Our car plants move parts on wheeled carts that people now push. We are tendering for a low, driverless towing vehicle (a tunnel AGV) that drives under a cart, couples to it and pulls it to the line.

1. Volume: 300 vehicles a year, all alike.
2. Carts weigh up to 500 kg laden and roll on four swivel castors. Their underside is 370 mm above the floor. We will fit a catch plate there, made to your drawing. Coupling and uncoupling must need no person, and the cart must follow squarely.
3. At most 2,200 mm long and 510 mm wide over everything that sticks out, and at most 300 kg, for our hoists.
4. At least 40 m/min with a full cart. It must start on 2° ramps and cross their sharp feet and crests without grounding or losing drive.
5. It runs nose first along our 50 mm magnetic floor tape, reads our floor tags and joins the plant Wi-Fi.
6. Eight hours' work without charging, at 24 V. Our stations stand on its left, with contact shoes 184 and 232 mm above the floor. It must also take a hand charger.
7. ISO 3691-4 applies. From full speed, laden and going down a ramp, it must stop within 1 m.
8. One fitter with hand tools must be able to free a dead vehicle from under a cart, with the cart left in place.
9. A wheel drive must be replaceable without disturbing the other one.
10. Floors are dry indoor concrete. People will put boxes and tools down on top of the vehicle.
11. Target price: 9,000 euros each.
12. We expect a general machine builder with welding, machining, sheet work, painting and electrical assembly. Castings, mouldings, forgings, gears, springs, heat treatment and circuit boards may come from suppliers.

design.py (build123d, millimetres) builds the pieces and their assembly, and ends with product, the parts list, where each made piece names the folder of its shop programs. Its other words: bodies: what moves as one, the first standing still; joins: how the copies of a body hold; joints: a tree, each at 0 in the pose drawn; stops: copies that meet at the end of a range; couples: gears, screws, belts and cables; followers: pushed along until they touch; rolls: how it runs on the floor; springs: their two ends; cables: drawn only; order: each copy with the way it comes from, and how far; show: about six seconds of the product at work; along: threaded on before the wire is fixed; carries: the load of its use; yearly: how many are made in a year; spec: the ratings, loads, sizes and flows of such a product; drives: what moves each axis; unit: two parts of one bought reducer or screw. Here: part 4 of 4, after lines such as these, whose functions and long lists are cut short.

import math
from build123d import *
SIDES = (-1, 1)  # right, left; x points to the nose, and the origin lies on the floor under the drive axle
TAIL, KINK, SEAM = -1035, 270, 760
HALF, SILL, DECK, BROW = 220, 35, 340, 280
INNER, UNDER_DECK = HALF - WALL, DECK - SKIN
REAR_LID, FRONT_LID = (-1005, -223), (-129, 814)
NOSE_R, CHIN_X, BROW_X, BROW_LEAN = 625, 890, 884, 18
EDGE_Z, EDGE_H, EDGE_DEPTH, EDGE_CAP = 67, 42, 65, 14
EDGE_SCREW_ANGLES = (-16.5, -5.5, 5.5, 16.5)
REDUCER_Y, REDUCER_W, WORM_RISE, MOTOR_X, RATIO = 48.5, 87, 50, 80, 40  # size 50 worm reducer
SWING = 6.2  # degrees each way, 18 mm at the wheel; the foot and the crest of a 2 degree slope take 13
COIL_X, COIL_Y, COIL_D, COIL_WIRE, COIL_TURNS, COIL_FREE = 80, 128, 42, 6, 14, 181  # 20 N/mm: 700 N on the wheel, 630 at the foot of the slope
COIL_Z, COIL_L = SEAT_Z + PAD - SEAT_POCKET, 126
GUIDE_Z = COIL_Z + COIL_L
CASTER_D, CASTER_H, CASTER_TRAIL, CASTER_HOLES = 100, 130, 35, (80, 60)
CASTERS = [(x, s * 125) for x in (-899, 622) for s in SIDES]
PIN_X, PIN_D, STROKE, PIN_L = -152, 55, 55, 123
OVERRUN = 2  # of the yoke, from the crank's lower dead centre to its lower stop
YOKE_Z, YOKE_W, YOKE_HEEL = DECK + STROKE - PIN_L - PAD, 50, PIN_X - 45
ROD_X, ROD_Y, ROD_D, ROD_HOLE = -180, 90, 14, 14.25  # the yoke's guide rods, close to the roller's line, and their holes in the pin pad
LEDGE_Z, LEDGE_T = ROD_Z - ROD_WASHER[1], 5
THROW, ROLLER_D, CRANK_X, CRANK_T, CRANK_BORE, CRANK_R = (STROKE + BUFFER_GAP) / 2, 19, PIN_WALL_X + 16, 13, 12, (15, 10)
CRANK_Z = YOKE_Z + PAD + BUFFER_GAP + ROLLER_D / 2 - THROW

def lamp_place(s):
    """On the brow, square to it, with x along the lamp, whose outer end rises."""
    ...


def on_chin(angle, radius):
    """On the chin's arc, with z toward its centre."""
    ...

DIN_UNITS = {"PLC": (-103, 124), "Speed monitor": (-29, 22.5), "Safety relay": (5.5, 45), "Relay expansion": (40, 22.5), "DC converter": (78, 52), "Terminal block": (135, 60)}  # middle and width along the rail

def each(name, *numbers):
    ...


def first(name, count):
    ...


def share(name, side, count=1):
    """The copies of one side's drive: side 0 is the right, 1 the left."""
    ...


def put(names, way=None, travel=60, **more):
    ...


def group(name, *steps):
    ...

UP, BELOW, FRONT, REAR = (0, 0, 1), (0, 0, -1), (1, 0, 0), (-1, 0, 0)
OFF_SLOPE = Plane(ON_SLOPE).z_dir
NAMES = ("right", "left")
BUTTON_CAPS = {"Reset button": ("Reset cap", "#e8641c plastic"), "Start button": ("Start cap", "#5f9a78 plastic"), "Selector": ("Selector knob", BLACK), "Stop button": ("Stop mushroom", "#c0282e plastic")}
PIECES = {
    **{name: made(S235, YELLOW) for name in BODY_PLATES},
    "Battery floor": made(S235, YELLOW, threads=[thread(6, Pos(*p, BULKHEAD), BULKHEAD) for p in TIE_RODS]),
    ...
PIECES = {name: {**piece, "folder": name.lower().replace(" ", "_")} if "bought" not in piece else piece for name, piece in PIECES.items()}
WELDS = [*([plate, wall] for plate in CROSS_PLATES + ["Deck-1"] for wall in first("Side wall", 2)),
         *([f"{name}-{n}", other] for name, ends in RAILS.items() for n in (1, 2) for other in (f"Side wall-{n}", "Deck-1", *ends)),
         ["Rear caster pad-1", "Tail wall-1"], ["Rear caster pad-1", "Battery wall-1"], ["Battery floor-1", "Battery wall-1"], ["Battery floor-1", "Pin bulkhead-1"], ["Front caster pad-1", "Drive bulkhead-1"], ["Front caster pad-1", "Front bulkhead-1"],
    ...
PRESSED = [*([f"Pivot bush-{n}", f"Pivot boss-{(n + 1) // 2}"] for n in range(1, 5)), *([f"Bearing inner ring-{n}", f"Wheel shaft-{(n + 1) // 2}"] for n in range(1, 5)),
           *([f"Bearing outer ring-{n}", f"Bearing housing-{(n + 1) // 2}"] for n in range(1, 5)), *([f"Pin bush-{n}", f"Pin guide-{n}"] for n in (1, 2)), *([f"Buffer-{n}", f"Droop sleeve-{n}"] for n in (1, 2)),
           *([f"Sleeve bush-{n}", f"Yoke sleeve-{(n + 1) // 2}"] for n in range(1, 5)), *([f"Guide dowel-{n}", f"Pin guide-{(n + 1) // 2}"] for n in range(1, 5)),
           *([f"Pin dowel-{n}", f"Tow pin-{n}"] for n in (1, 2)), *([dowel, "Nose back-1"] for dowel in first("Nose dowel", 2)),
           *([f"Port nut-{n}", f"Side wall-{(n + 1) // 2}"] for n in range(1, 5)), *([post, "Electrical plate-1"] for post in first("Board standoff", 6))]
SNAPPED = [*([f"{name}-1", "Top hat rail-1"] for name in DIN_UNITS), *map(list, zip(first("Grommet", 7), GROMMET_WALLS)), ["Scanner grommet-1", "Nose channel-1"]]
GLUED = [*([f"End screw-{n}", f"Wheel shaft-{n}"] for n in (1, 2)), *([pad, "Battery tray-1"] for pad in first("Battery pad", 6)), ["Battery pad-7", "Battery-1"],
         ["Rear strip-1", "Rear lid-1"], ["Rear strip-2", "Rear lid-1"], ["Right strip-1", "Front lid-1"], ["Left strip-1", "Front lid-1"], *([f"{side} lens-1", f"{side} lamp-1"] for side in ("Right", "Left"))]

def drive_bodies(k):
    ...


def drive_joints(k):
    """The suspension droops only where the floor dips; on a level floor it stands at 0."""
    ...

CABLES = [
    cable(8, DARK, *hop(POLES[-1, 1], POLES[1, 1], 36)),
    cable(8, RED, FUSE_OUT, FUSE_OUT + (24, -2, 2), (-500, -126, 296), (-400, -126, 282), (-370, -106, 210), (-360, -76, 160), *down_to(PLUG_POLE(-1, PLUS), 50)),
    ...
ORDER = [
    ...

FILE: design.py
    group("nose", put("Nose channel-1"), put("Nose cheek-1", (0, -1, 0)), put("Nose cheek-2", (0, 1, 0)), put("Chin-1", FRONT), put("Nose top-1", UP), put("Brow-1", FRONT),
          group("nose back", put("Nose back-1"), put("Lid lug-2", FRONT)), put("@nose back", REAR, 110), put(first("Nose dowel", 2), REAR),
          *(step for k, side in enumerate(("Right", "Left")) for way in [Plane(lamp_place(SIDES[k])).z_dir] for step in (put([f"{side} lamp-1", f"{side} lens-1"], way), put(share("Lamp screw", k, 2), way))),
          put(["Safety edge-1", "Safety edge rail-1"], FRONT), *(put(f"Edge screw-{k + 1}", Plane(on_chin(a, NOSE_R)).z_dir, 30) for k, a in enumerate(EDGE_SCREW_ANGLES)),
          group("scanner", put(["Scanner-1", "Scanner window-1"]), *(step for k in (0, 1) for step in (put(share("Scanner ear", k), (0, SIDES[k], 0)), put(share("Scanner screw", k, 2), (0, SIDES[k], 0))))),
          put("Scanner grommet-1", FRONT, 20), put("@scanner", FRONT, 180), put(first("Ear screw", 6), FRONT, 180)),
    put("@nose", FRONT), put(first("Nose screw", 4), REAR, 30),
    group("electrics", put("Electrical plate-1"), put(first("Board standoff", 6), BELOW, 20), put("Output board-1", UP), put(first("Board screw", 6), UP),
          put([*first("Servo driver", 2), "Contactor-1", "Radio-1", "Horn-1", "Lid plug-1", "Lid connector-1", "Top hat rail-1"], UP), put(first("Unit screw", 14) + first("Rail screw", 2), UP, 90), put([f"{name}-1" for name in DIN_UNITS], UP)),
    put(first("Plate spacer", 4), UP, 220), put("@electrics", UP, 220), put(first("Plate screw", 4), UP, 220),
    put(["Contactor-2", "Charge fuse-1", "Battery plug-1"], UP, 320), put(each("Unit screw", *range(15, 21)), UP, 320),
    group("battery", put("Battery tray-1"), put(first("Tray grip", 2), path=[[0, 0, -12], [20, 0, 0]]), put(first("Battery pad", 6), UP, 300),
          put("Battery-1", UP, 300), put("Battery pad-7", FRONT, 20), put("Battery-2", UP, 300), put("Main fuse-1", UP), put("Pole screw-1", UP)),
    put(first("Tie rod", 2), UP, 320), put(first("Tie nut", 2), UP, 320), put("@battery", UP, 320), put("Clamp bar-1", UP, 110), put(first("Clamp nut", 2), UP, 110),
    group("rear lid", put("Rear lid-1"), put("Lid tongue-1", BELOW), put("Lid dish-1", UP), put(first("Rear strip", 2), UP)), put("@rear lid", (-1, 0, 0.15), 80, turn={"at": [REAR_LID[1], 0, UNDER_DECK], "axis": [0, 1, 0], "angle": 8}),
    put("Lid screw-4", UP),
    group("front lid", put("Front lid-1"), put(["Right strip-1", "Left strip-1"], UP), put(first("Handle ferrule", 2), UP), put("Handle-1", UP), put(first("Handle screw", 2), BELOW), put("Antenna-1", UP), put("Antenna nut-1", BELOW),
          put(["Touch panel-1", "Touch screen-1"], OFF_SLOPE), put(first("Panel screw", 4), -OFF_SLOPE), *(put([f"{name}-1", f"{cap}-1"], OFF_SLOPE) for name, (cap, _) in BUTTON_CAPS.items()),
          put(first("Contact block", 4), -OFF_SLOPE), put(["Main breaker-1", "Breaker lever-1"], -OFF_SLOPE), put(first("Breaker screw", 2), OFF_SLOPE)),
    put("@front lid", UP, 120), put(first("Lid cup", 2), UP), put("Lid cup-3", path=[[0, 0, 8], [90, 0, 0]]), put(first("Lid screw", 3), UP, 80),
]

product = {
    "name": "Low-profile tunnel towing AGV",
    "yearly": 300,
    "pieces": PIECES,
    "bodies": {"frame": ["Side wall-1"], **drive_bodies(0), **drive_bodies(1),
               **{f"caster {n} {part}": [f"Caster {part}-{n}"] for n in range(1, 5) for part in ("fork", "wheel")},
               "tow pins": ["Yoke-1", *first("Tow pin", 2), *first("Pin screw", 2), *first("Pin dowel", 2), *first("Yoke sleeve", 2), *first("Sleeve bush", 4), "Release rod-1", "Thin nut-3", "Release nut-1", "Stop nut-1"],
               "crank": ["Crank-1", "Gearmotor shaft-1", "Crank set screw-1", "Roller stud-1", "Roller nut-1"], "roller": ["Roller-1"]},
    "joins": [[*pair, how] for how, pairs in (("weld", WELDS), ("press", PRESSED), ("snap", SNAPPED), ("glue", GLUED), ("clamp", [[grip, "Battery tray-1"] for grip in first("Tray grip", 2)]),
                                           ("overmould", [[f"Tread-{n}", f"Wheel hub-{n}"] for n in (1, 2)])) for pair in pairs],
    "joints": [*drive_joints(0), *drive_joints(1),
               *({"name": f"caster {n} swivel", "type": "hinge", "on": "frame", "moves": f"caster {n} fork", "at": [x, y, CASTER_H - 14], "axis": [0, 0, 1]} for n, (x, y) in enumerate(CASTERS, 1)),
               *({"name": f"caster {n} wheel", "type": "hinge", "on": f"caster {n} fork", "moves": f"caster {n} wheel", "at": [x - CASTER_TRAIL, y, CASTER_D / 2], "axis": [0, 1, 0]} for n, (x, y) in enumerate(CASTERS, 1)),
               {"name": "pin crank", "type": "hinge", "on": "frame", "moves": "crank", "at": [CRANK_X, 0, CRANK_Z], "axis": [1, 0, 0]},
               {"name": "roller", "type": "hinge", "on": "crank", "moves": "roller", "at": [CRANK_X + CRANK_T + 6, 0, CRANK_Z + THROW], "axis": [1, 0, 0]},
               {"name": "tow pins", "type": "slide", "on": "frame", "moves": "tow pins", "at": [PIN_X, 0, DECK - 30], "axis": [0, 0, 1], "range": [-STROKE - OVERRUN, 0]}],
    "stops": [*({"joint": f"{NAMES[k]} suspension", "at": at, "between": [*share("Spring seat", k), *share(stop, k)]} for k in (0, 1) for at, stop in ((SWING, "Buffer"), (-SWING, "Droop washer"))),
              {"joint": "tow pins", "at": 0, "between": ["Yoke-1", "Yoke buffer-1"]}, {"joint": "tow pins", "at": -STROKE - OVERRUN, "between": ["Yoke sleeve-1", "Rod washer-1"]}],
    "couples": [{"follows": f"{side} rotor", "drive": f"{side} wheel", "ratio": RATIO, "between": [f"Reducer worm-{k + 1}", f"Reducer output-{k + 1}"], "unit": True} for k, side in enumerate(NAMES)],
    "followers": [{"joint": "tow pins", "between": ["Yoke-1", "Roller-1"], "toward": 1}],
    "springs": [*({"copy": f"Wheel spring-{k + 1}", "from": [f"{NAMES[k]} arm", [COIL_X, s * COIL_Y, COIL_Z]], "to": ["frame", [COIL_X, s * COIL_Y, GUIDE_Z]]} for k, s in enumerate(SIDES)),
                *({"copy": f"Lift spring-{k + 1}", "from": ["frame", [ROD_X, s * ROD_Y, LEDGE_Z]], "to": ["tow pins", [ROD_X, s * ROD_Y, YOKE_Z]]} for k, s in enumerate(SIDES))],
    "rolls": {"along": [1, 0, 0], "wheels": [*([f"{side} wheel", f"Tread-{k + 1}"] for k, side in enumerate(NAMES)), *([f"caster {n} wheel", f"Caster wheel-{n}"] for n in range(1, 5))]},
    # 1.27 N m x 40 x 0.7 at each wheel; the drivers limit the peak to the reducer's rating. The pin crank gets 30 W x 0.6 at 20 rpm, and its peak at the driver's 3 A.
    "drives": [*({"joint": f"{side} wheel", "by": [f"Motor stator-{k + 1}", f"Motor rotor-{k + 1}"], "rated": 35, "peak": 76, "speed": 450, "brake": True} for k, side in enumerate(NAMES)),
               {"joint": "pin crank", "by": ["Pin gearmotor-1", "Gearmotor shaft-1"], "rated": 8, "peak": 14, "speed": 120, "brake": True}],
    "cables": CABLES,
    "order": ORDER,
    "show": [{"light": True, "seconds": 0.3}, {"move": {"pin crank": 180}, "seconds": 1.5}, {"move": {"roll": 500}, "seconds": 1.4}, {"move": {"pin crank": 360}, "seconds": 1.5}, {"move": {"roll": 1300}, "seconds": 1.8}],
    # The drives' rated pull; starting the vehicle and a 500 kg cart on a 2 degree slope takes 572 N.
    "carries": [{"on": first("Tow pin", 2), "newtons": 700, "way": [-1, 0, 0]}],
    "spec": {"grams": 275000, "size": [CHIN_X + EDGE_DEPTH - TAIL, None, DECK + STROKE], "volts": 24, "watts": 200, "run_hours": 8},
}
